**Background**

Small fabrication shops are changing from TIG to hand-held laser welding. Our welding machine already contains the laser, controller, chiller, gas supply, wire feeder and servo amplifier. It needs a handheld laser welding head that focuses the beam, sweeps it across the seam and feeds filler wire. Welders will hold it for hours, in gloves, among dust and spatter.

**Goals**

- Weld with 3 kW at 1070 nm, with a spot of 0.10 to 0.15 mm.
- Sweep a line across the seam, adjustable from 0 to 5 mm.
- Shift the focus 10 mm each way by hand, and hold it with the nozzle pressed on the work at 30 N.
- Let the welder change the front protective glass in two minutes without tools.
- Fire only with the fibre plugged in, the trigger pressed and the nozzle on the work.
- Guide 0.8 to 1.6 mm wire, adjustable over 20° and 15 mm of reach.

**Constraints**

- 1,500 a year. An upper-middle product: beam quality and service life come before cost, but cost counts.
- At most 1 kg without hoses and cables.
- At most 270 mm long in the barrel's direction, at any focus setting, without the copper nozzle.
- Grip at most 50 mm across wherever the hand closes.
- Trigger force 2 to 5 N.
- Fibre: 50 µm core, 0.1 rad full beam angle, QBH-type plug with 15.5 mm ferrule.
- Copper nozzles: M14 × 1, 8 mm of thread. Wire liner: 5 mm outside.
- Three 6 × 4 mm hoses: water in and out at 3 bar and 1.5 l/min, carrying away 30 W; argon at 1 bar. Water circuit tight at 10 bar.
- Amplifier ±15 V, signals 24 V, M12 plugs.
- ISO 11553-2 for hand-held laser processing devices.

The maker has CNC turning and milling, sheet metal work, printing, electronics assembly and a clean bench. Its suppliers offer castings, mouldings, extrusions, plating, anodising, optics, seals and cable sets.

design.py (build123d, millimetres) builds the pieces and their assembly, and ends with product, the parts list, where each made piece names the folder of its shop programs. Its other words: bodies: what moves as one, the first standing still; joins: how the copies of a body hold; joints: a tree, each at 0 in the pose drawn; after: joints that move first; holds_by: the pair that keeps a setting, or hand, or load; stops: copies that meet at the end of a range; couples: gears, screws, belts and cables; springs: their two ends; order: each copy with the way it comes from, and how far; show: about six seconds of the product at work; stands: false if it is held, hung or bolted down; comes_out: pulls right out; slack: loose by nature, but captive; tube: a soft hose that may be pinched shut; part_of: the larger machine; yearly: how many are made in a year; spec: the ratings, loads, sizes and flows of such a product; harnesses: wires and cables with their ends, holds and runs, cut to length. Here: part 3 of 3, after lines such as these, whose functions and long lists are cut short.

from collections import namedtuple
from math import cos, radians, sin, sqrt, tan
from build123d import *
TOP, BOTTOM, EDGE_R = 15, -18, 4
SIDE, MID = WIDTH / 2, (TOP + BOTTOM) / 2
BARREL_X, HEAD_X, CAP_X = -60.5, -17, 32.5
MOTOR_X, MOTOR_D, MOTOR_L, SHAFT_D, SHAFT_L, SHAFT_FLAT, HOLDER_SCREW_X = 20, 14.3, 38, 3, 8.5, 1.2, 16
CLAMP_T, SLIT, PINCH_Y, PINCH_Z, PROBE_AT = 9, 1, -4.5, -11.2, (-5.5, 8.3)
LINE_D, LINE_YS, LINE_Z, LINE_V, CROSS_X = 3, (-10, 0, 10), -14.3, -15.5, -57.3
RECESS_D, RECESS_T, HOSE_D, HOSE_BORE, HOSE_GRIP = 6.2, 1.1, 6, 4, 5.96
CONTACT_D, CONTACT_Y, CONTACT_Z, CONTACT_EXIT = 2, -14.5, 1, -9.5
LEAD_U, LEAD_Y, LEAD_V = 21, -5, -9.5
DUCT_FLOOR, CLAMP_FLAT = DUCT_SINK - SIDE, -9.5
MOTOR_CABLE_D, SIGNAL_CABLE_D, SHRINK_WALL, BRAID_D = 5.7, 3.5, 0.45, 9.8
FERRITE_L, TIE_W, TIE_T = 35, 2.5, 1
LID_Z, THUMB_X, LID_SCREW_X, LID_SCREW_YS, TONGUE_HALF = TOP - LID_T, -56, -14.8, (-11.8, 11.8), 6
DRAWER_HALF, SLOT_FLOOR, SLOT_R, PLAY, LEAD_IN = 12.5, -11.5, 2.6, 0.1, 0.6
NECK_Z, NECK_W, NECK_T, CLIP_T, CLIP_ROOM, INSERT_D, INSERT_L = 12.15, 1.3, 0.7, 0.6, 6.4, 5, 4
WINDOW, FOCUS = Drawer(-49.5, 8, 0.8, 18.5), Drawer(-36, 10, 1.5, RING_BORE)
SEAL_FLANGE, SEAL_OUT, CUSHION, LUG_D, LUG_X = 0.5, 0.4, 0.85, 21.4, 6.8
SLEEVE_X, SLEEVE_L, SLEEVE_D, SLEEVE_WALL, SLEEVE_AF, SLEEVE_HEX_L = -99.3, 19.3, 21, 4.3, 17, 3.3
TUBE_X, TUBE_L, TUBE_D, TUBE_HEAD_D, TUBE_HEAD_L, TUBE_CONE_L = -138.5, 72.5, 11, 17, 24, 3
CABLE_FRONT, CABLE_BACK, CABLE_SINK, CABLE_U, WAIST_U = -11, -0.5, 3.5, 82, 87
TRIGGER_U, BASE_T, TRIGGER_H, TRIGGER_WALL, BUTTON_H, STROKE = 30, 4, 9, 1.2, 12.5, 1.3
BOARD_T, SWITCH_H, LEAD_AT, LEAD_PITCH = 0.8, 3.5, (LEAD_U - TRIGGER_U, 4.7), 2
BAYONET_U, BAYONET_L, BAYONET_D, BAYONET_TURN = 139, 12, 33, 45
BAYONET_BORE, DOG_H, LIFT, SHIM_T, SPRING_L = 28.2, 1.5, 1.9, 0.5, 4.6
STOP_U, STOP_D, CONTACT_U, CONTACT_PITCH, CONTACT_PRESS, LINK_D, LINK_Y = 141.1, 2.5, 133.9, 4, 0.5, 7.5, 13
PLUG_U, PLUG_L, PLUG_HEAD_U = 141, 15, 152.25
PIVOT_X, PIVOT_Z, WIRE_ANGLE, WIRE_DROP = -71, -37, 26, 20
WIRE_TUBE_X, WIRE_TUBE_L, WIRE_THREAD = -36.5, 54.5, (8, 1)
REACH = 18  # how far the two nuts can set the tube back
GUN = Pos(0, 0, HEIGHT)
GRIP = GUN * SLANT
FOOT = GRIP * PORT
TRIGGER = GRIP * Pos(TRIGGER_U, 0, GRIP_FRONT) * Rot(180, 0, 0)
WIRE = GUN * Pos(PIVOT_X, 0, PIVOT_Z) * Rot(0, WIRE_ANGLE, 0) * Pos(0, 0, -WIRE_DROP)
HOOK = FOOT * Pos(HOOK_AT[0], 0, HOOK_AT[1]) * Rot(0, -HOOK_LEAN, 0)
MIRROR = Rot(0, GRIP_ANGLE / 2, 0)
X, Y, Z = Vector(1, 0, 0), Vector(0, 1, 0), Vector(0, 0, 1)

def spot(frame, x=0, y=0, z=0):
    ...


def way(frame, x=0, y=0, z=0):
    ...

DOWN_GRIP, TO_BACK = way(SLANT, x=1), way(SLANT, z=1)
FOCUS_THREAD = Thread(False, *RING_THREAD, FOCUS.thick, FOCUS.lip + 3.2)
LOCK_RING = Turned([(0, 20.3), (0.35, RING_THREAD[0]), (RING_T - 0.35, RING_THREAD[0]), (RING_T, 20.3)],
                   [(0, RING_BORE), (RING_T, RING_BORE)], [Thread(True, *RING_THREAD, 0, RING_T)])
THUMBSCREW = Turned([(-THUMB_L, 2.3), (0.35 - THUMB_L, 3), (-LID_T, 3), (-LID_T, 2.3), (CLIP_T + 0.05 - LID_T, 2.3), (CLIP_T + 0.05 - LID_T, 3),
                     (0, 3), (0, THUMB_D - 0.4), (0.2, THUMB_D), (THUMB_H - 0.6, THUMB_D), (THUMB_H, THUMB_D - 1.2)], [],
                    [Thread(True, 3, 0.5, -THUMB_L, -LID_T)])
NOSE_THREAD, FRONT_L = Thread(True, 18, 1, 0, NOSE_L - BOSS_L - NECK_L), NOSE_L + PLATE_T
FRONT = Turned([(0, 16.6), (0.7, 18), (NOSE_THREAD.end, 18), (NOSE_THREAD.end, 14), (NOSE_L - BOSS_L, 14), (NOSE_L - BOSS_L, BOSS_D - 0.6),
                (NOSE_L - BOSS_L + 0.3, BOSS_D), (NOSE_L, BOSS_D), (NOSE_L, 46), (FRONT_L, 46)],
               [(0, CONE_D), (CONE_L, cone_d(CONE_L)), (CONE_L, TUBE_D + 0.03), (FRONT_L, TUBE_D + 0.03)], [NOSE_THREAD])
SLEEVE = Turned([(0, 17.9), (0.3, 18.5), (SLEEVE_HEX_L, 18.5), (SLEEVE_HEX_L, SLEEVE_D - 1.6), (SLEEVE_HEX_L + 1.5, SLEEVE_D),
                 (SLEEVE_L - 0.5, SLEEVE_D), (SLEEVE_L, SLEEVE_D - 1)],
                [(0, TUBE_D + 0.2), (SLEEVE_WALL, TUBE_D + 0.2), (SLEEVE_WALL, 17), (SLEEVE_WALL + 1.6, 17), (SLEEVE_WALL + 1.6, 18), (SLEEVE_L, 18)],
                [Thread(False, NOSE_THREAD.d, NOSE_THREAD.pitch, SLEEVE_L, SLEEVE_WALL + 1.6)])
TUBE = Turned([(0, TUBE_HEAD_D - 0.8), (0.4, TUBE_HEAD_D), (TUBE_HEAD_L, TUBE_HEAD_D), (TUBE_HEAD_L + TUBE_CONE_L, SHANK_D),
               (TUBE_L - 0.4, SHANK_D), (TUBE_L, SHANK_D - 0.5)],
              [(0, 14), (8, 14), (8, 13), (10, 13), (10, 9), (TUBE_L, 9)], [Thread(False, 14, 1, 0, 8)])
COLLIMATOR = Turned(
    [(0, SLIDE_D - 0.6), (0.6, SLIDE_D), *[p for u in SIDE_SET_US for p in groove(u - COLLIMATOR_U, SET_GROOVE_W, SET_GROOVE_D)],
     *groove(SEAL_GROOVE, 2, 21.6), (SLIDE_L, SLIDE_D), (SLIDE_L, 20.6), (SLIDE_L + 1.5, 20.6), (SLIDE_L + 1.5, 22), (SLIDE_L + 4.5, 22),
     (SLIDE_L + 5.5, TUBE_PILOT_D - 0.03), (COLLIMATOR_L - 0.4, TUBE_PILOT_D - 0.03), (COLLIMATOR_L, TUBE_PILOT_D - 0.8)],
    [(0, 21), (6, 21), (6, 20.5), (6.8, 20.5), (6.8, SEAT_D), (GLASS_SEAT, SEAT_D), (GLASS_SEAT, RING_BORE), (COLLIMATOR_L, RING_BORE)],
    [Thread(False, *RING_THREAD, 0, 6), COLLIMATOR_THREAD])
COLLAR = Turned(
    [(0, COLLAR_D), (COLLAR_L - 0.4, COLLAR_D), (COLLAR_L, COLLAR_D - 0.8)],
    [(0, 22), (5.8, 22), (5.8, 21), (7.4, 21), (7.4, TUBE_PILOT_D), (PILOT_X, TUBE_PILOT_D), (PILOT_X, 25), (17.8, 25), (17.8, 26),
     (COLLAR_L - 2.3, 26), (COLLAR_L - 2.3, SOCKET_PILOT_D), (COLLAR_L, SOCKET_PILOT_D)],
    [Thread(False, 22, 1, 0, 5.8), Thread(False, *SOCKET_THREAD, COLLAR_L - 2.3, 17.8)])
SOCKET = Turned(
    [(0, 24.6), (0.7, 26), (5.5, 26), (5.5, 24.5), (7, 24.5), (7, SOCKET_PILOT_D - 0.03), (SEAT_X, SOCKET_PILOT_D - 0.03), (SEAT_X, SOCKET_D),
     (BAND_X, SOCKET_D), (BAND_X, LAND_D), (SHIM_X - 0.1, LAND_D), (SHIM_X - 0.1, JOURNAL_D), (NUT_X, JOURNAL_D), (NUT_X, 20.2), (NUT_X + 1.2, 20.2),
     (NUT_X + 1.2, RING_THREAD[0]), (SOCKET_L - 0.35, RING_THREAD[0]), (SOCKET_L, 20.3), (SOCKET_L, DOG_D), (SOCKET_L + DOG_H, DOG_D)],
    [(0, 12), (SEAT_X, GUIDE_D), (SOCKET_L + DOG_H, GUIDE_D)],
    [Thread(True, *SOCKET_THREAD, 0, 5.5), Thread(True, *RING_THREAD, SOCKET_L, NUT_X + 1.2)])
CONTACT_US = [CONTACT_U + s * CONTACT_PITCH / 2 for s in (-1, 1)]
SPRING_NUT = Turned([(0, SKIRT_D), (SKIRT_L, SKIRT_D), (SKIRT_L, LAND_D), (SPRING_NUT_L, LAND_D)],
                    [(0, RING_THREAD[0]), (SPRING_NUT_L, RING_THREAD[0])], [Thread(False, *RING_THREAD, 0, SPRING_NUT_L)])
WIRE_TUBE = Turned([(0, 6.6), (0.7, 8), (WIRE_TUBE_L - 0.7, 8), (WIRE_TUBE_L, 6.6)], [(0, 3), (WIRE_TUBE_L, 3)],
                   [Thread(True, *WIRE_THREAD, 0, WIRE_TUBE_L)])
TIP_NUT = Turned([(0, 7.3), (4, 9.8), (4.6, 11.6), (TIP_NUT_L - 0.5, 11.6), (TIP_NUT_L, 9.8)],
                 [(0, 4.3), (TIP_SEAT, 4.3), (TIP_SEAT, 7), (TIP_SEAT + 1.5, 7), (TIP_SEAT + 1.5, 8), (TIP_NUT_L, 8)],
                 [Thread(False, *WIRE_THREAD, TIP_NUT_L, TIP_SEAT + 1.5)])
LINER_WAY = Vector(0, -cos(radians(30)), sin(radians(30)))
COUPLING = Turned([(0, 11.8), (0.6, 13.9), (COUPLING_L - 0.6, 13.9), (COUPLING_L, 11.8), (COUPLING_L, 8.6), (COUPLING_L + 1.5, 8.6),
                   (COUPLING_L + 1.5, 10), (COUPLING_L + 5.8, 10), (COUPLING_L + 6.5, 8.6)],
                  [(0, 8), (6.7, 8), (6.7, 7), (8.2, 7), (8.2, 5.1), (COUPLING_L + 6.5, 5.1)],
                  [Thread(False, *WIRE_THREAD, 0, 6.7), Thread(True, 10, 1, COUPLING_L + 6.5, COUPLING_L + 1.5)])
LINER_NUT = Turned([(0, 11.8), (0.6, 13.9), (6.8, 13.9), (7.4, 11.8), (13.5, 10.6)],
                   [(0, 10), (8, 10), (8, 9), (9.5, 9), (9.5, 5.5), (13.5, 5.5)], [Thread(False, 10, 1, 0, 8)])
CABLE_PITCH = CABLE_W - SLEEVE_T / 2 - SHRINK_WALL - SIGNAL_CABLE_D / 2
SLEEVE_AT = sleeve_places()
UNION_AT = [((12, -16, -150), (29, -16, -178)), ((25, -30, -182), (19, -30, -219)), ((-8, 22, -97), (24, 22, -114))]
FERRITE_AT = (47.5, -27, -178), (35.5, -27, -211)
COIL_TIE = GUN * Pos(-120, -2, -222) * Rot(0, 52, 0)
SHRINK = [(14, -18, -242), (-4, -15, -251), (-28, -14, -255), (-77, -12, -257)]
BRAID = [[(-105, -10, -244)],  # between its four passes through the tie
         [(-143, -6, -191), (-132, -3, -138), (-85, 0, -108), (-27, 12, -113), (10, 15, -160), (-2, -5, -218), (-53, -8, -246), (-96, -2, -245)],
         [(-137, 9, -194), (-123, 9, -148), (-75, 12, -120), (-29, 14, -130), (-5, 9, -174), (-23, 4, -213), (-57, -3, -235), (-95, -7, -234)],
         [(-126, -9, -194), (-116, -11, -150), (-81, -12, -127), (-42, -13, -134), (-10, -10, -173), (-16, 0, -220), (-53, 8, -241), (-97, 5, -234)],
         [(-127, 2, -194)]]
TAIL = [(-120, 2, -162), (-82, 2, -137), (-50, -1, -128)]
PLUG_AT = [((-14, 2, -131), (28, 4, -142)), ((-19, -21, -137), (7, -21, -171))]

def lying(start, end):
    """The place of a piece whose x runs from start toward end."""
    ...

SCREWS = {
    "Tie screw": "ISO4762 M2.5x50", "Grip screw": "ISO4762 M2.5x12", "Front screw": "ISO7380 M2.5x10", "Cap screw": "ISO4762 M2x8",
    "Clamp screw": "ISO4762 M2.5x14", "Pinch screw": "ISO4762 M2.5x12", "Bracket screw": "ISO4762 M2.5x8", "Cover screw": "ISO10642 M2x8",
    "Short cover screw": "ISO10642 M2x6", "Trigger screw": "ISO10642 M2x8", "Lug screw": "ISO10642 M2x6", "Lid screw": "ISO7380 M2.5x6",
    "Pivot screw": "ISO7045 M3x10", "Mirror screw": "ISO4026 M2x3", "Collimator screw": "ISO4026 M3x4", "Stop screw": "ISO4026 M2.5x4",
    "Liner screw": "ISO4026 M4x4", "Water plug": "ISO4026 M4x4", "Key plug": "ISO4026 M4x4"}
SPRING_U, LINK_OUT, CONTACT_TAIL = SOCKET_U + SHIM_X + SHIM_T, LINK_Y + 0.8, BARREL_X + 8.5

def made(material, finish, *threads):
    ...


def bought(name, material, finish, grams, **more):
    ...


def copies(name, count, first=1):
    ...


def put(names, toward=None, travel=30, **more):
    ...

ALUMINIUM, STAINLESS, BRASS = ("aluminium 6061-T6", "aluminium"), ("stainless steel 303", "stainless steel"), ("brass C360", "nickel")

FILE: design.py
MADE = {
    "Head block": made(*ALUMINIUM), "Barrel": made(*ALUMINIUM), "Grip": made(*ALUMINIUM), "Side cover": made(*ALUMINIUM),
    "Motor cap": made(*ALUMINIUM), "Motor clamp": made(*ALUMINIUM), "Mirror holder": made(*ALUMINIUM),
    "Window drawer": made(*ALUMINIUM), "Lens drawer": made(*ALUMINIUM, FOCUS_THREAD),
    "Lock ring": made(*ALUMINIUM, *LOCK_RING.threads), "Thumbscrew": made(*STAINLESS, *THUMBSCREW.threads),
    "Insulator": made("G10 laminate", "#7fb0a0 plastic"), "Front block": made(*ALUMINIUM, *FRONT.threads),
    "Collet": made("brass C360", "brass"), "Collet sleeve": made(*ALUMINIUM, *SLEEVE.threads), "Nozzle tube": made(*STAINLESS, *TUBE.threads),
    "Collimator tube": made(*STAINLESS, *COLLIMATOR.threads), "Collar": made(*ALUMINIUM, *COLLAR.threads),
    "Fibre socket": made(*STAINLESS, *SOCKET.threads), "Bayonet ring": made(*STAINLESS), "Dust plug": made(*STAINLESS),
    "Trigger housing": made(*ALUMINIUM), "Trigger button": made("acetal (POM)", "black plastic"), "Trigger board": made("FR4", "green plastic"),
    "Wire bracket": made(*ALUMINIUM), "Swivel holder": made("G10 laminate", "#7fb0a0 plastic"), "Wire tube": made(*BRASS, *WIRE_TUBE.threads), "Wire tip": made(*BRASS),
    "Tip nut": made(*BRASS, *TIP_NUT.threads), "Liner coupling": made(*BRASS, *COUPLING.threads), "Liner nut": made(*BRASS, *LINER_NUT.threads),
    "Hook lug": made(*ALUMINIUM), "Window retainer": made(*STAINLESS), "Lens spacer": made(*ALUMINIUM),
    "Spring nut": made("brass C360", "brass", *SPRING_NUT.threads)}
# Motor and switch are bought to these figures, which are estimates; the motor's servo amplifier is in the welding machine
GALVANOMETER = "galvanometer motor 15 V 10 W with angle sensor, stops and JST GH 8 socket"
SWITCH = "sealed spring-return tactile switch 6 x 6, IP67, closes at 1 mm, overtravel 0.4, 3 N, 24 V"
PLUGS = {"Motor plug": "M12 round cable plug, 12 poles, screened, to the servo amplifier: 2 for the motor's coil, 5 for its angle sensor, 2 for the probe, 1 for the screen; moulded on",
         "Signal plug": "M12 round cable plug, 4 poles, for the 24 V supply, trigger and nozzle contact, moulded on"}
HOSE_NAMES = ("Water supply hose", "Gas hose", "Water return hose")
BOUGHT = {
    **{name: {"bought": size, "finish": "stainless steel"} for name, size in SCREWS.items()},
    "Galvanometer": bought(GALVANOMETER, "steel", "blackened steel", 35), "Galvanometer rotor": bought(GALVANOMETER, "steel", "steel", 1),
    "Mirror": bought("dielectric mirror 28 x 14 x 2, 1070 nm", "quartz glass", "chrome", 1.6),
    "Temperature probe": bought("NTC 10k temperature probe 3 x 7, with AWG28 PTFE leads and PicoBlade 2 housing", "stainless steel", "stainless steel", 0.3),
    "Protective window": bought("coated fused silica window 20 x 3", "quartz glass", "clear", 2.1),
    "Focusing lens": bought("plano-convex fused silica lens 20 x 4.5, f150", "quartz glass", "clear", 2.9),
    "Collimating lens": bought("plano-convex fused silica lens 20 x 5, f60", "quartz glass", "clear", 2.8),
    "Glass washer": bought("PTFE washer 17 x 20 x 0.5", "PTFE", "white plastic", 0.1),
    "Window seal": bought("spring-energised PTFE face seal 15.2 x 20 x 1.7 with retaining flange", "PTFE", "white plastic", 0.3, flexible=True),
    "Window drawer seal": bought("FKM O-ring, bore 17, cord 1", "rubber FKM", "black rubber", 0.08),
    "Lens drawer seal": bought("FKM O-ring, bore 18.5, cord 1", "rubber FKM", "black rubber", 0.09),
    "Retainer cushion": {"bought": "ORING 17x1", "material": "rubber FKM"}, "Thumbscrew clip": {"bought": "DIN6799 2.3", "finish": "stainless steel"},
    "Thread insert": bought("threaded insert M3, outside M5 x 0.5, 4 long", "stainless steel", "stainless steel", 0.4,
                            threads=[{"male": male, "d": d, "pitch": 0.5, "from": [0, 0, 0], "to": [0, 0, INSERT_L]} for male, d in ((True, INSERT_D), (False, 3))]),
    "Front seal": {"bought": "ORING 17x2", "material": "rubber FKM"}, "Collimator seal": {"bought": "ORING 21x1.5", "material": "rubber FKM"},
    "Passage seal": {"bought": "ORING 3x1.5", "material": "rubber EPDM"},
    "Dust seal": {"bought": "ORING 20x1.5", "material": "silicone", "finish": "#b5451b rubber"},
    "Contact pin": bought("spring contact pin 2 x 10 in an insulating sleeve, 24 V, with AWG28 PTFE lead", "brass", "gold", 0.2),
    "Wire sleeve": bought("PTFE sleeve 2 x 1.2", "PTFE", "white plastic", 0.2),
    "Interlock contact": bought("spring contact pin 2.5 x 6.5 in an insulating sleeve, travel 1, 24 V", "brass", "gold", 0.2),
    "Contact cap": bought("insulating cap 7.5 x 2.8", "PA6", "black plastic", 0.07),
    "Lock spring": bought("crest-to-crest wave spring 28 x 23.4, free length 7, solid 1.5, 12 N/mm", "stainless spring steel 301", "stainless steel", 1.5),
    "Thrust washer": bought("shim washer 22 x 28 x 0.5", "stainless spring steel 301", "stainless steel", 0.9),
    "Insulating bush": bought("insulating shoulder bush M2.5, flange 6.2 x 1.2", "PPS-GF40", "black plastic", 0.06),
    "Front washer": bought("small washer 2.7 x 5 x 0.5, ISO 7092", "stainless steel", "stainless steel", 0.05),
    "Liner gland": bought("gland ring 5 x 8.5 x 3.5", "rubber NBR", "black rubber", 0.15),
    "Dowel": {"bought": "ISO2338 2.5x8"}, "Cross pin": {"bought": "ISO2338 2.5x20", "finish": "stainless steel"},
    "Trigger switch": bought(SWITCH, "PA6", "black plastic", 0.2), "Switch plunger": bought(SWITCH, "PA6", "black plastic", 0.02),
    "Pivot washer": {"bought": "DIN137 M3", "finish": "stainless steel"},
    "Guide washer": {"bought": "ISO7089 M8", "finish": "stainless steel"},
    "Guide nut": {"bought": "ISO4032 M8x1", "finish": "nickel"},  # sold in this fine pitch as ISO 8673
    "Hook ring": bought("oval jump ring 16 x 12, wire 1.6", "stainless steel", "stainless steel", 0.7),
    "Snap hook": bought("lobster snap hook 16", "stainless steel", "stainless steel", 1.6),
    "Hose fitting": bought("compression fitting M6 with face seal and hexagon socket, for 6 x 4 hose", "brass", "nickel", 4,
                           threads=[{"male": True, "d": 6, "pitch": 1, "from": [-5, 0, 0], "to": [0, 0, 0]}]),
    **{name: bought("polyurethane hose 6 x 4", "TPU", finish, 11, flexible=True, tube=HOSE_D)
       for name, finish in zip(HOSE_NAMES, ("clear", "#0a6fd0 plastic", "clear"))},
    "Hose union": bought("push-in union 6", "PBT", "#c4c6c4 plastic", 5),
    "Cable sleeve": bought("adhesive-lined heat-shrink sleeve 12", "rubber", "#2b2b2b rubber", 4),
    "Ferrite": bought("clip-on ferrite for 6 mm cable", "ferrite", "black plastic", 25),
    "Coil tie": bought("cable tie 100 x 2.5", "PA6", "black plastic", 0.3, flexible=True),
    **{name: bought(text, "TPU", "black plastic", 6) for name, text in PLUGS.items()},
    **{f"{name} nut": bought(text, "brass", "nickel", 7, hosted=True,  # screws into the welding machine's socket
                             threads=[{"male": True, "d": 12, "pitch": 1, "from": [6, 0, 0], "to": [14, 0, 0]}]) for name, text in PLUGS.items()},
    "Front tamper seal": bought("tamper seal 29 x 10", "PET", "#d2c800 plastic", 0.03),
    "Rear tamper seal": bought("tamper seal 29 x 10", "PET", "#d2c800 plastic", 0.03)}


# Wiring: what lies under cover and cap, and the poles of all plugs
def on_gun(*points):
    return [spot(GUN, *p) for p in points]


def on_grip(*points):
    return [spot(GRIP, *p) for p in points]


def heading(at, along):
    return lying(at, Vector(at) + along)


BACK, IN_DUCT = Rot(0, 0, 180), -16.4
MOTOR_WAY, SIGNAL_WAY = ([GRIP * place * Pos(0, 0, -beside) for place in SLEEVE_AT] for beside in (0, CABLE_PITCH))
TURNS = [spot(COIL_TIE, 0, y * BRAID_D / 2, z * BRAID_D / 2) for z in (-1, 1) for y in (-1, 1)]
COIL = on_gun(*BRAID[0]) + [p for tied, free in zip(TURNS, BRAID[1:]) for p in (tied, *on_gun(*free))]
PLACES = {  # each x points the way from the electric parts to the two outer plugs
    "motor": GUN * Pos(MOTOR_X + MOTOR_L), "probe": GUN * Pos(CAP_X + CLAMP_T + 1, *PROBE_AT), "probe pair": GUN * Pos(58, 10.3, MID),
    "motor tie": GUN * Pos(51, -8.3, -5) * BACK, "head tape": GUN * Pos(18, IN_DUCT, MID) * BACK, "grip tape": GRIP * Pos(42, IN_DUCT, -2.9),
    "trigger": TRIGGER * Pos(*LEAD_AT) * Rot(0, 90, 0), "nozzle": GUN * Pos(CONTACT_TAIL, CONTACT_Y, CONTACT_Z),
    "lead tape": GRIP * Pos(30, -15, -8.5), "switch pair": GRIP * Pos(54, IN_DUCT, -8.7),
    "motor cores": MOTOR_WAY[0], "motor clamp": MOTOR_WAY[2], "motor tip": MOTOR_WAY[-1] * Pos(-1),
    "signal cores": SIGNAL_WAY[0], "signal clamp": SIGNAL_WAY[2], "signal tip": SIGNAL_WAY[-1] * Pos(-1),
    "ferrite": lying(*FERRITE_AT) * Pos(FERRITE_L / 2), "split": heading(SHRINK[0], (-8, 2, -6)), "braid start": heading(SHRINK[-1], (-12, 1, 3)),
    "braid end": heading(TAIL[0], (4, 0, 7)), "shrink end": heading(TAIL[1], (10, -1, 3)), "fork": heading(TAIL[2], (10, -1, 1)),
    "motor plug": lying(*PLUG_AT[0]), "signal plug": lying(*PLUG_AT[1])}


def end(name, on, by, sense=1, **more):
    return {name: {"on": on, "by": by, "at": PLACES[name].position, "out": way(PLACES[name], x=sense), **more}}


def holds(*names, **more):
    return {name: {"at": PLACES[name].position, "along": way(PLACES[name], x=1), **more} for name in names}


def laid(start, points, stop, step=4, **more):
    """A run that the fitter lays in a smooth curve through the points."""
    a, b = PLACES[start], PLACES[stop]
    route = Spline(a.position, *points, b.position, tangents=[way(a, x=1), way(b, x=1)], tangent_scalars=[1, 1])
    count = round(route.length / step)
    return {"via": [start, round(route.length), *[route @ (k / count) for k in range(1, count)], stop], **more}


# Cable set: both cables with their moulded plugs, braid, sleeves and three crimp housings; it is made and tested aside, and changed as one
# The screen lies on the motor plug's shell; its drain wire, sleeved in the head, goes from pole 10 to the motor's case
MOTOR_CORES = [  # net, colour, end in the head, amps; from pole 1 of the motor plug on
    ("COIL+", "brown", "motor.1", 0.7), ("COIL-", "blue", "motor.2", 0.7), ("ANGLE_A", "white", "motor.4", 0.001), ("ANGLE_B", "green", "motor.5", 0.001),
    ("ANGLE_COMMON", "pink", "motor.6", 0.002), ("EMITTER+", "yellow", "motor.7", 0.04), ("EMITTER-", "black", "motor.8", 0.04),
    ("NTC1", "grey", "probe pair.1", 0.001), ("NTC2", "red", "probe pair.2", 0.001), ("SCREEN", "violet", "motor.3", 0)]
SIGNAL_CORES = [("+24V", "brown", 1, "trigger.1"), ("START", "black", 4, "trigger.2"), ("NOZZLE", "blue", 3, "nozzle.1")]  # net, colour, pole, end in the head
SIGNAL_AMPS = 0.005
CABLE_SET = {
    "name": "Cable set", "after": "Cable sleeve-1",
    "ends": {**end("motor plug", "Motor plug nut-1", "M12 12", -1, drawn="Motor plug-1"),
             **end("signal plug", "Signal plug nut-1", "M12 4", -1, drawn="Signal plug-1"),
             **holds("motor cores", "signal cores", by="strip"), **end("motor", "Galvanometer-1", "JST GH 8", row=Z),
             **end("probe pair", "Galvanometer-1", "PicoBlade 2", row=Z, mates="Probe leads.probe pair"),
             **end("switch pair", "Grip-1", "PicoBlade 3", row=TO_BACK, mates="Switch leads.switch pair")},
    # The motor tie's head is turned to lie beside the bundle, clear of the cap
    "holds": {**holds("motor tie", tie="Galvanometer-1"), **holds("head tape", by="tape", on="Head block-1"), **holds("grip tape", by="tape", on="Grip-1"),
              **holds("motor clamp", "signal clamp", "motor tip", "signal tip", by="Cable sleeve-1"), **holds("ferrite", by="Ferrite-1", after="Ferrite-1"),
              **holds("split", "braid start", "braid end", "shrink end", "fork")},

    "runs": [  # in the cap and down the duct
        ["motor", 29, *on_gun((68, -4, -2), (63, -9, -5)), "motor tie"], ["probe pair", 41, *on_gun((66, 8, -6), (67, 0, -11), (62, -7, -8)), "motor tie"],
        laid("motor tie", on_gun((40, -12, -3), (32, -12, MID)), "head tape", cover="sleeve", dressed=True),
        laid("head tape", on_grip((8, IN_DUCT, 1.5), (19, IN_DUCT, -5)), "grip tape", cover="sleeve", dressed=True),
        laid("grip tape", on_grip((72, IN_DUCT, -2.9)), "motor cores", cover="sleeve", dressed=True),
        laid("switch pair", on_grip((60, IN_DUCT, -8.7), (73, IN_DUCT, -6.8), (78, IN_DUCT, -7)), "signal cores", dressed=True),
        # Through the clamped sleeve and the ferrite
        ["motor cores", WAIST_U - CABLE_U, "motor clamp"], laid("motor clamp", [p.position for p in MOTOR_WAY[3:-1]], "motor tip", dressed=True),
        ["signal cores", WAIST_U - CABLE_U, "signal clamp"], laid("signal clamp", [p.position for p in SIGNAL_WAY[3:-1]], "signal tip", dressed=True),
        laid("motor tip", [], "ferrite"), laid("ferrite", on_gun(FERRITE_AT[1]), "split", dressed=True),
        laid("signal tip", on_gun((54, -28.5, -172), (56, -18, -190), (49, -13.5, -208), (35, -14, -226)), "split", dressed=True),
        # Together in the braid, coiled and tied for delivery, and apart again to the plugs
        laid("split", on_gun(*SHRINK[1:-1]), "braid start", 10, cover="shrink", dressed=True),
        laid("braid start", COIL, "braid end", 10, cover="braid", dressed=True),
        laid("braid end", [], "shrink end", 10, cover="shrink"), laid("shrink end", [], "fork", 10, cover="tape"),
        laid("fork", [], "motor plug"), laid("fork", on_gun((-30, -14, -126.5)), "signal plug")],
    "cables": [
        {"kind": "9x0.14 screened cable", "d": MOTOR_CABLE_D, "from": "motor plug", "to": "motor cores",
         "cores": [[net, str(k), str(k), colour, amps] for k, (net, colour, _, amps) in enumerate(MOTOR_CORES, 1)]},
        {"kind": "3x0.14 cable", "d": SIGNAL_CABLE_D, "from": "signal plug", "to": "signal cores",
         "cores": [[net, str(pole), str(k), colour, SIGNAL_AMPS] for k, (net, colour, pole, _) in enumerate(SIGNAL_CORES, 1)]}],
    "wires": [*[[net, f"motor cores.{k}", to, f"0.14 mm2 {colour}", amps] for k, (net, colour, to, amps) in enumerate(MOTOR_CORES, 1)],
              *[[net, f"signal cores.{k}", f"switch pair.{k}", f"0.14 mm2 {colour}", SIGNAL_AMPS] for k, (net, colour, *_) in enumerate(SIGNAL_CORES, 1)]]}
# Switch leads: soldered to the bare board, sleeved and crimped first, then threaded; their housing goes on in the duct
LEAD_WAY = on_grip((LEAD_U, LEAD_Y, LEAD_V - 3), (LEAD_U, LEAD_Y - 3, LEAD_V), (LEAD_U, DUCT_FLOOR, LEAD_V), (LEAD_U + 3, -16, LEAD_V))
SWITCH_LEADS = {
    "name": "Switch leads", "after": "@trigger",
    "ends": {"trigger": {"board": "Trigger board-1", "ref": "J1", "out": TO_BACK, "after": "Trigger switch-1"}, **end("nozzle", "Contact pin-1", "lead"),
             **end("switch pair", "Grip-1", "PicoBlade 3", -1, row=TO_BACK, mates="Cable set.switch pair", fitted_in_place=True)},
    "holds": holds("lead tape", by="tape", on="Head block-1"),
    "runs": [{"via": ["trigger", 29, *LEAD_WAY, "lead tape"], "cover": "sleeve"},  # the sleeve keeps them off the edge where the two holes meet
             ["nozzle", 87, *on_gun((CONTACT_EXIT, CONTACT_Y, CONTACT_Z), (-2, CONTACT_Y, -1)),
              *on_grip((6.5, CONTACT_Y, -2.6), (13, CONTACT_Y, -8), (21, -17, -11)), "lead tape"],
             ["lead tape", 23, *on_grip((38, -15.2, -7)), "switch pair"]],
    "wires": [[net, start, f"switch pair.{k}", f"AWG28 PTFE {colour}", SIGNAL_AMPS] for k, (net, colour, _, start) in enumerate(SIGNAL_CORES, 1)]}
PROBE_LEADS = {
    "name": "Probe leads", "after": "Temperature probe-1",
    "ends": {**end("probe", "Temperature probe-1", "lead", row=Y, pitch=1),
             **end("probe pair", "Galvanometer-1", "PicoBlade 2", -1, row=Z, mates="Cable set.probe pair")},
    "runs": [["probe", 32, *on_gun((47, 0, 9.5), (46, 8, 5)), "probe pair"]],
    "wires": [[f"NTC{k}", f"probe.{k}", f"probe pair.{k}", "AWG28 PTFE white", 0.001] for k in (1, 2)]}
# Interlock link: it bridges the fibre plug's two rings, which the laser feeds
INTERLOCK_LINK = {
    "name": "Interlock link", "after": "Interlock contact-2",
    "ends": {f"pin {k}": {"on": f"Interlock contact-{k}", "by": "solder", "at": spot(GRIP, u, LINK_OUT), "out": out}
             for k, u, out in zip((1, 2), CONTACT_US, (DOWN_GRIP, -DOWN_GRIP))},
    "runs": [["pin 1", CONTACT_PITCH - 2, "pin 2"]],
    "wires": [["INTERLOCK", "pin 1.1", "pin 2.1", "AWG28 PTFE red", SIGNAL_AMPS]]}

DRAWER_OUT, FROM_FOOT, FROM_TRIGGER, ALONG_WIRE = LID_Z - SLOT_FLOOR + 5, way(FOOT, x=1), way(TRIGGER, z=1), way(WIRE, x=1)
REACH_TURN = 360 * REACH / WIRE_THREAD[1]


def glazed(lens, k, toward):
    return [put(lens, toward), put(f"Glass washer-{k}", toward), put(f"Lock ring-{k}", toward)]


product = {
    "name": "Handheld wobble laser welding head",
    "yearly": 1500,
    "pieces": {**{name: {"folder": name.lower().replace(" ", "_"), **piece} for name, piece in MADE.items()}, **BOUGHT},
    "bodies": {
        "body": ["Head block-1"],
        "rotor": ["Galvanometer rotor-1", "Mirror holder-1", "Mirror-1", "Mirror screw-1"],
        "button": ["Trigger button-1", "Switch plunger-1"],
        "sleeve": ["Collet sleeve-1"],
        "tube": ["Nozzle tube-1"],
        "thumbscrew": ["Thumbscrew-1", "Thumbscrew clip-1"],
        "drawer": ["Window drawer-1", "Protective window-1", "Window seal-1", "Window drawer seal-1"],
        "retainer": ["Window retainer-1", "Retainer cushion-1"],
        "lift": ["Thrust washer-1", "Lock spring-1"],
        "bayonet": ["Bayonet ring-1", *copies("Stop screw", 2)],
        "plug": ["Dust plug-1", "Cross pin-1", "Dust seal-1"],
        "guide": ["Swivel holder-1"],
        "wire": ["Wire tube-1", "Wire tip-1", "Tip nut-1", "Liner coupling-1", "Liner nut-1", "Liner gland-1", "Liner screw-1", "Guide washer-2", "Guide nut-2"],
        "front nut": ["Guide nut-1", "Guide washer-1"],
        "hook": ["Hook ring-1", "Snap hook-1"]},
    "joins": [
        ["Galvanometer-1", "Motor clamp-1", "clamp"], ["Mirror-1", "Mirror holder-1", "glue"], ["Temperature probe-1", "Motor clamp-1", "glue"],
        ["Contact pin-1", "Barrel-1", "glue"], ["Front tamper seal-1", "Side cover-1", "glue"], ["Rear tamper seal-1", "Side cover-1", "glue"],
        *[[name, "Fibre socket-1", "glue"] for name in (*copies("Interlock contact", 2), "Contact cap-1")],
        ["Water plug-1", "Barrel-1", "glue"], ["Thread insert-1", "Barrel-1", "glue"], ["Key plug-1", "Head block-1", "glue"],
        ["Mirror screw-1", "Mirror holder-1", "glue"],
        ["Collar-1", "Collimator tube-1", "glue"], ["Fibre socket-1", "Collar-1", "glue"], ["Spring nut-1", "Fibre socket-1", "glue"],
        *[[screw, "Bayonet ring-1", "glue"] for screw in copies("Stop screw", 2)], *[[screw, "Grip-1", "glue"] for screw in copies("Collimator screw", 3)],
        ["Cross pin-1", "Dust plug-1", "press"], *[[dowel, "Head block-1", "press"] for dowel in copies("Dowel", 2)],
        ["Trigger button-1", "Switch plunger-1", "press"], ["Trigger switch-1", "Trigger board-1", "solder"], ["Hook ring-1", "Snap hook-1", "linked"],
        *[[f"{hose}-1", f"{end}-{k}", "press"] for k, hose in enumerate(HOSE_NAMES, 1) for end in ("Hose fitting", "Hose union")]],
    "joints": [
        # The servo holds the rotor's angle, and only while it is powered; it sweeps 1.1 each way, and the range is the motor's own stops
        {"name": "wobble", "type": "hinge", "on": "body", "moves": "rotor", "at": GUN.position, "axis": X, "range": [-10, 10],
         "holds_by": ["Galvanometer-1", "Galvanometer rotor-1"]},
        {"name": "trigger", "type": "slide", "on": "body", "moves": "button", "at": TRIGGER.position, "axis": -FROM_TRIGGER, "range": [0, STROKE]},
        {"name": "collet", "type": "screw", "on": "body", "moves": "sleeve", "at": spot(GUN, SLEEVE_X), "axis": -X, "pitch": NOSE_THREAD.pitch,
         "range": [0, 4350], "comes_out": True},
        {"name": "focus", "type": "slide", "on": "body", "moves": "tube", "at": spot(GUN, TUBE_X), "axis": -X, "range": [-11.2, 36],
         "after": {"collet": 360}, "comes_out": True, "holds_by": ["Collet-1", "Nozzle tube-1"]},
        {"name": "drawer", "type": "slide", "on": "body", "moves": "drawer", "at": spot(GUN, WINDOW.x), "axis": Z, "range": [0, DRAWER_OUT], "comes_out": True},
        # Seven turns jack the drawer off its neck seal and free the screw; from there a hand draws it out by the screw's head
        {"name": "thumbscrew", "type": "hinge", "on": "drawer", "moves": "thumbscrew", "at": spot(GUN, THUMB_X, 0, TOP), "axis": Z, "range": [0, DRAWER_OUT * 720]},
        {"name": "retainer", "type": "hinge", "on": "drawer", "moves": "retainer", "at": spot(GUN, WINDOW.x + LUG_X), "axis": X,
         "holds_by": ["Retainer cushion-1", "Protective window-1"]},
        {"name": "lift", "type": "slide", "on": "body", "moves": "lift", "at": spot(GRIP, SPRING_U), "axis": DOWN_GRIP, "range": [0, LIFT]},
        {"name": "bayonet", "type": "hinge", "on": "lift", "moves": "bayonet", "at": spot(GRIP, BAYONET_U), "axis": -DOWN_GRIP,
         "range": [0, BAYONET_TURN], "after": {"lift": DOG_H + 0.1}, "holds_by": ["Bayonet ring-1", "Fibre socket-1"]},
        # Locked, the ring holds the plug by its pin; unlocked, a hand does
        {"name": "plug", "type": "slide", "on": "lift", "moves": "plug", "at": spot(GRIP, PLUG_U), "axis": DOWN_GRIP, "range": [0, 20],
         "after": {"lift": DOG_H + 0.1, "bayonet": BAYONET_TURN}, "comes_out": True, "holds_by": "hand"},
        {"name": "swivel", "type": "hinge", "on": "body", "moves": "guide", "at": spot(GUN, PIVOT_X, 0, PIVOT_Z), "axis": Y, "range": [-66, 21],
         "holds_by": ["Swivel holder-1", "Wire bracket-1"]},
        {"name": "reach", "type": "slide", "on": "guide", "moves": "wire", "at": WIRE.position, "axis": ALONG_WIRE, "range": [0, REACH],
         "after": {"front nut": REACH_TURN}, "holds_by": "hand"},
        {"name": "front nut", "type": "screw", "on": "wire", "moves": "front nut", "at": WIRE.position, "axis": -ALONG_WIRE,
         "pitch": WIRE_THREAD[1], "range": [0, REACH_TURN]},
        {"name": "hook", "type": "hinge", "on": "body", "moves": "hook", "at": HOOK.position, "axis": Y, "slack": True}],
    "stops": [
        {"joint": "trigger", "at": 0, "between": ["Trigger button-1", "Trigger housing-1"]},
        {"joint": "trigger", "at": STROKE, "between": ["Trigger button-1", "Trigger switch-1"]},
        {"joint": "lift", "at": 0, "between": ["Bayonet ring-1", "Fibre socket-1"]},
        {"joint": "lift", "at": LIFT, "between": ["Thrust washer-1", "Spring nut-1"]},
        *[{"joint": "bayonet", "at": at, "between": ["Stop screw-1", "Fibre socket-1"]} for at in (0, BAYONET_TURN)]],
    "couples": [{"follows": "drawer", "drive": "thumbscrew", "ratio": 0.5 / 360, "between": ["Thread insert-1", "Thumbscrew-1"]}],
    "springs": [{"copy": "Lock spring-1", "from": ["lift", spot(GRIP, SPRING_U)], "to": ["body", spot(GRIP, SPRING_U + SPRING_L)]}],
    "harnesses": [CABLE_SET, SWITCH_LEADS, PROBE_LEADS, INTERLOCK_LINK],
    "order": [
        put("Head block"), put(copies("Dowel", 2), DOWN_GRIP), put(["Galvanometer-1", "Galvanometer rotor-1"], X, 50),
        {"group": "mirror", "steps": [put("Mirror holder"), put("Mirror", way(MIRROR, z=-1))]}, put("@mirror", -X, 45),
        put("Mirror screw", -Y), put("Key plug", -Y), put(copies("Passage seal", 3), -X),
        {"group": "barrel", "steps": [put("Barrel"), put("Water plug", Y), put("Thread insert", Z)]}, put("@barrel", -X), put(copies("Tie screw", 4), X, 60),
        put("Wire sleeve", -X, 55), put("Contact pin", -X),
        put("Motor clamp", X), put(copies("Clamp screw", 2), X), put("Pinch screw", -Y), put("Temperature probe", X),
        put(copies("Passage seal", 3, 4), DOWN_GRIP), put("Grip", DOWN_GRIP), put(copies("Grip screw", 4), DOWN_GRIP, 90),
        # The hose nuts are tightened, the middle one first, before collar and hook lug stand beside them
        put(copies("Hose fitting", 3), FROM_FOOT),
        *[put(HOSE_NAMES[k], in_place="threaded") for k in (1, 0, 2)],  # pushed into the fittings straight, then coiled
        {"group": "board", "steps": [put("Trigger board"), put(["Trigger switch-1", "Switch plunger-1"], FROM_TRIGGER), put("Trigger button", FROM_TRIGGER)]},
        {"group": "trigger", "steps": [put("Trigger housing"), put("@board", -FROM_TRIGGER)]},
        put("@trigger", FROM_TRIGGER, 15), put(copies("Trigger screw", 4), FROM_TRIGGER, 12),
        {"group": "plug", "steps": [put("Dust plug"), put("Dust seal", -DOWN_GRIP), put("Cross pin", TO_BACK)]},
        {"group": "lock", "steps": [put("Bayonet ring"), put("@plug", DOWN_GRIP, turn={"at": GRIP.position, "axis": DOWN_GRIP, "angle": BAYONET_TURN})]},
        {"group": "socket", "steps": [
            put("Fibre socket"), put(copies("Interlock contact", 2), Y), put("Contact cap", Y),
            *[put(name, DOWN_GRIP) for name in ("Thrust washer", "Lock spring", "Spring nut", "@lock")], put("Stop screw-1", TO_BACK), put("Stop screw-2", -TO_BACK)]},
        {"group": "collimator", "steps": [
            put("Collimator tube"), put("Protective window-2", -DOWN_GRIP), put("Lens spacer", -DOWN_GRIP), *glazed("Collimating lens", 2, -DOWN_GRIP),
            put("Collimator seal", DOWN_GRIP), put("Collar", DOWN_GRIP), put("@socket", DOWN_GRIP)]},
        put("@collimator", DOWN_GRIP, 70), put(copies("Collimator screw", 2), Y), put("Collimator screw-3", TO_BACK),
        # The cable set comes with its sleeve and plugs on, and is laid in from the side; cap and cover then shut over it
        put(["Motor plug-1", "Motor plug nut-1"], Y, 8), put(["Signal plug-1", "Signal plug nut-1"], -Y, 40), put("Cable sleeve", -Y),
        put("Motor cap", X, 45), put(copies("Cap screw", 2), X, 50),
        put("Side cover", -Y), put(copies("Cover screw", 5) + copies("Short cover screw", 2), -Y),
        {"group": "lens", "steps": [put("Lens drawer"), put("Lens drawer seal", -Z), *glazed("Focusing lens", 1, X)]},
        put("@lens", Z), put(copies("Lid screw", 2), Z),
        {"group": "retainer", "steps": [put("Window retainer"), put("Retainer cushion", -X)]},
        {"group": "window", "steps": [
            put("Window drawer"), put("Window drawer seal", -Z), put("Thumbscrew", Z), put("Thumbscrew clip", -X), put("Window seal", X), put("Protective window", X),
            put("@retainer", X, turn={"at": GUN.position, "axis": X, "angle": 90})]}, put("@window", Z),
        put("Insulator", -X), put("Front seal", -X), put("Front block", -X),
        *[put(copies(name, 4), -X, 40) for name in ("Insulating bush", "Front washer", "Front screw")],
        put("Wire bracket", -Z), put(copies("Bracket screw", 2), -Z, 40), put("Collet", -X), put("Collet sleeve", -X), put("Nozzle tube", -X, 40),
        {"group": "guide", "steps": [
            put("Swivel holder"), put("Wire tube", -ALONG_WIRE, 40), put("Guide washer-1", -ALONG_WIRE, 40), put("Guide nut-1", -ALONG_WIRE, 40),
            put("Guide washer-2", ALONG_WIRE), put("Guide nut-2", ALONG_WIRE), put("Liner coupling", ALONG_WIRE), put("Liner gland", ALONG_WIRE),
            put("Liner nut", ALONG_WIRE), put("Liner screw", way(WIRE, *LINER_WAY)),
            {"group": "tip", "steps": [put("Tip nut"), put("Wire tip", ALONG_WIRE)]}, put("@tip", -ALONG_WIRE)]},
        put("@guide", -Y), put("Pivot washer", -Y), put("Pivot screw", -Y), put("Hook lug", way(FOOT, z=-1), 8), put(copies("Lug screw", 2), way(FOOT, z=-1), 12),
        put("Snap hook", way(FOOT, z=-1), 10), put("Hook ring", in_place="opened"),
        *[put(f"Hose union-{k}", way(lying(*ends), x=1), 16) for k, ends in enumerate(UNION_AT, 1)], put("Ferrite", -Y, 40),
        put("Coil tie", in_place="tied"), put(["Front tamper seal-1", "Rear tamper seal-1"], -Y)],
    "show": [
        {"move": {"swivel": 8}, "seconds": 0.6}, {"move": {"collet": 360}, "seconds": 0.6}, {"move": {"focus": -10}, "seconds": 0.6},
        {"move": {"focus": 10}, "seconds": 0.8}, {"move": {"focus": 0}, "seconds": 0.5}, {"move": {"collet": 0, "swivel": 0}, "seconds": 0.6},
        {"move": {"lift": DOG_H + 0.1}, "seconds": 0.3}, {"move": {"bayonet": BAYONET_TURN}, "seconds": 0.4}, {"move": {"plug": 20}, "seconds": 0.5},
        {"move": {"trigger": STROKE}, "seconds": 0.3},
        *[{"move": {"wobble": angle}, "seconds": 0.2} for angle in (1.1, -1.1, 1.1, -1.1, 0)], {"move": {"trigger": 0}, "seconds": 0.3}],
    "stands": False, "part_of": "handheld laser welding machine",
    "spec": {
        "grams": 900,  # the head alone; hoses, cables, plugs and ferrite add about 200
        "volts": 24, "watts": 10,  # the trigger loop's volts; the motor's amplifier runs on plus and minus 15
        "mates": [["Fibre socket-1", "QBH socket"], ["Nozzle tube-1", "M14x1"], ["Hose union-1", "push-in 6"], ["Hose union-2", "push-in 6"],
                  ["Hose union-3", "push-in 6"], ["Motor plug nut-1", "M12 male"], ["Signal plug nut-1", "M12 male"]],
        "loads": [{"on": "Nozzle tube-1", "newtons": 30, "way": X}, {"joint": "trigger", "newtons": 10},
                  *[{"in": name, "bar": 10} for name in ("Barrel-1", "Head block-1", "Grip-1")]],
        "flows": [{"of": "water", "bar": 3, "in": spot(FOOT, 3, LINE_YS[0]), "out": spot(FOOT, 3, LINE_YS[2]), "bore": 2.5},
                  {"of": "argon", "bar": 1, "in": spot(FOOT, 3), "out": spot(GUN, TUBE_X + 3), "bore": 2}]}}
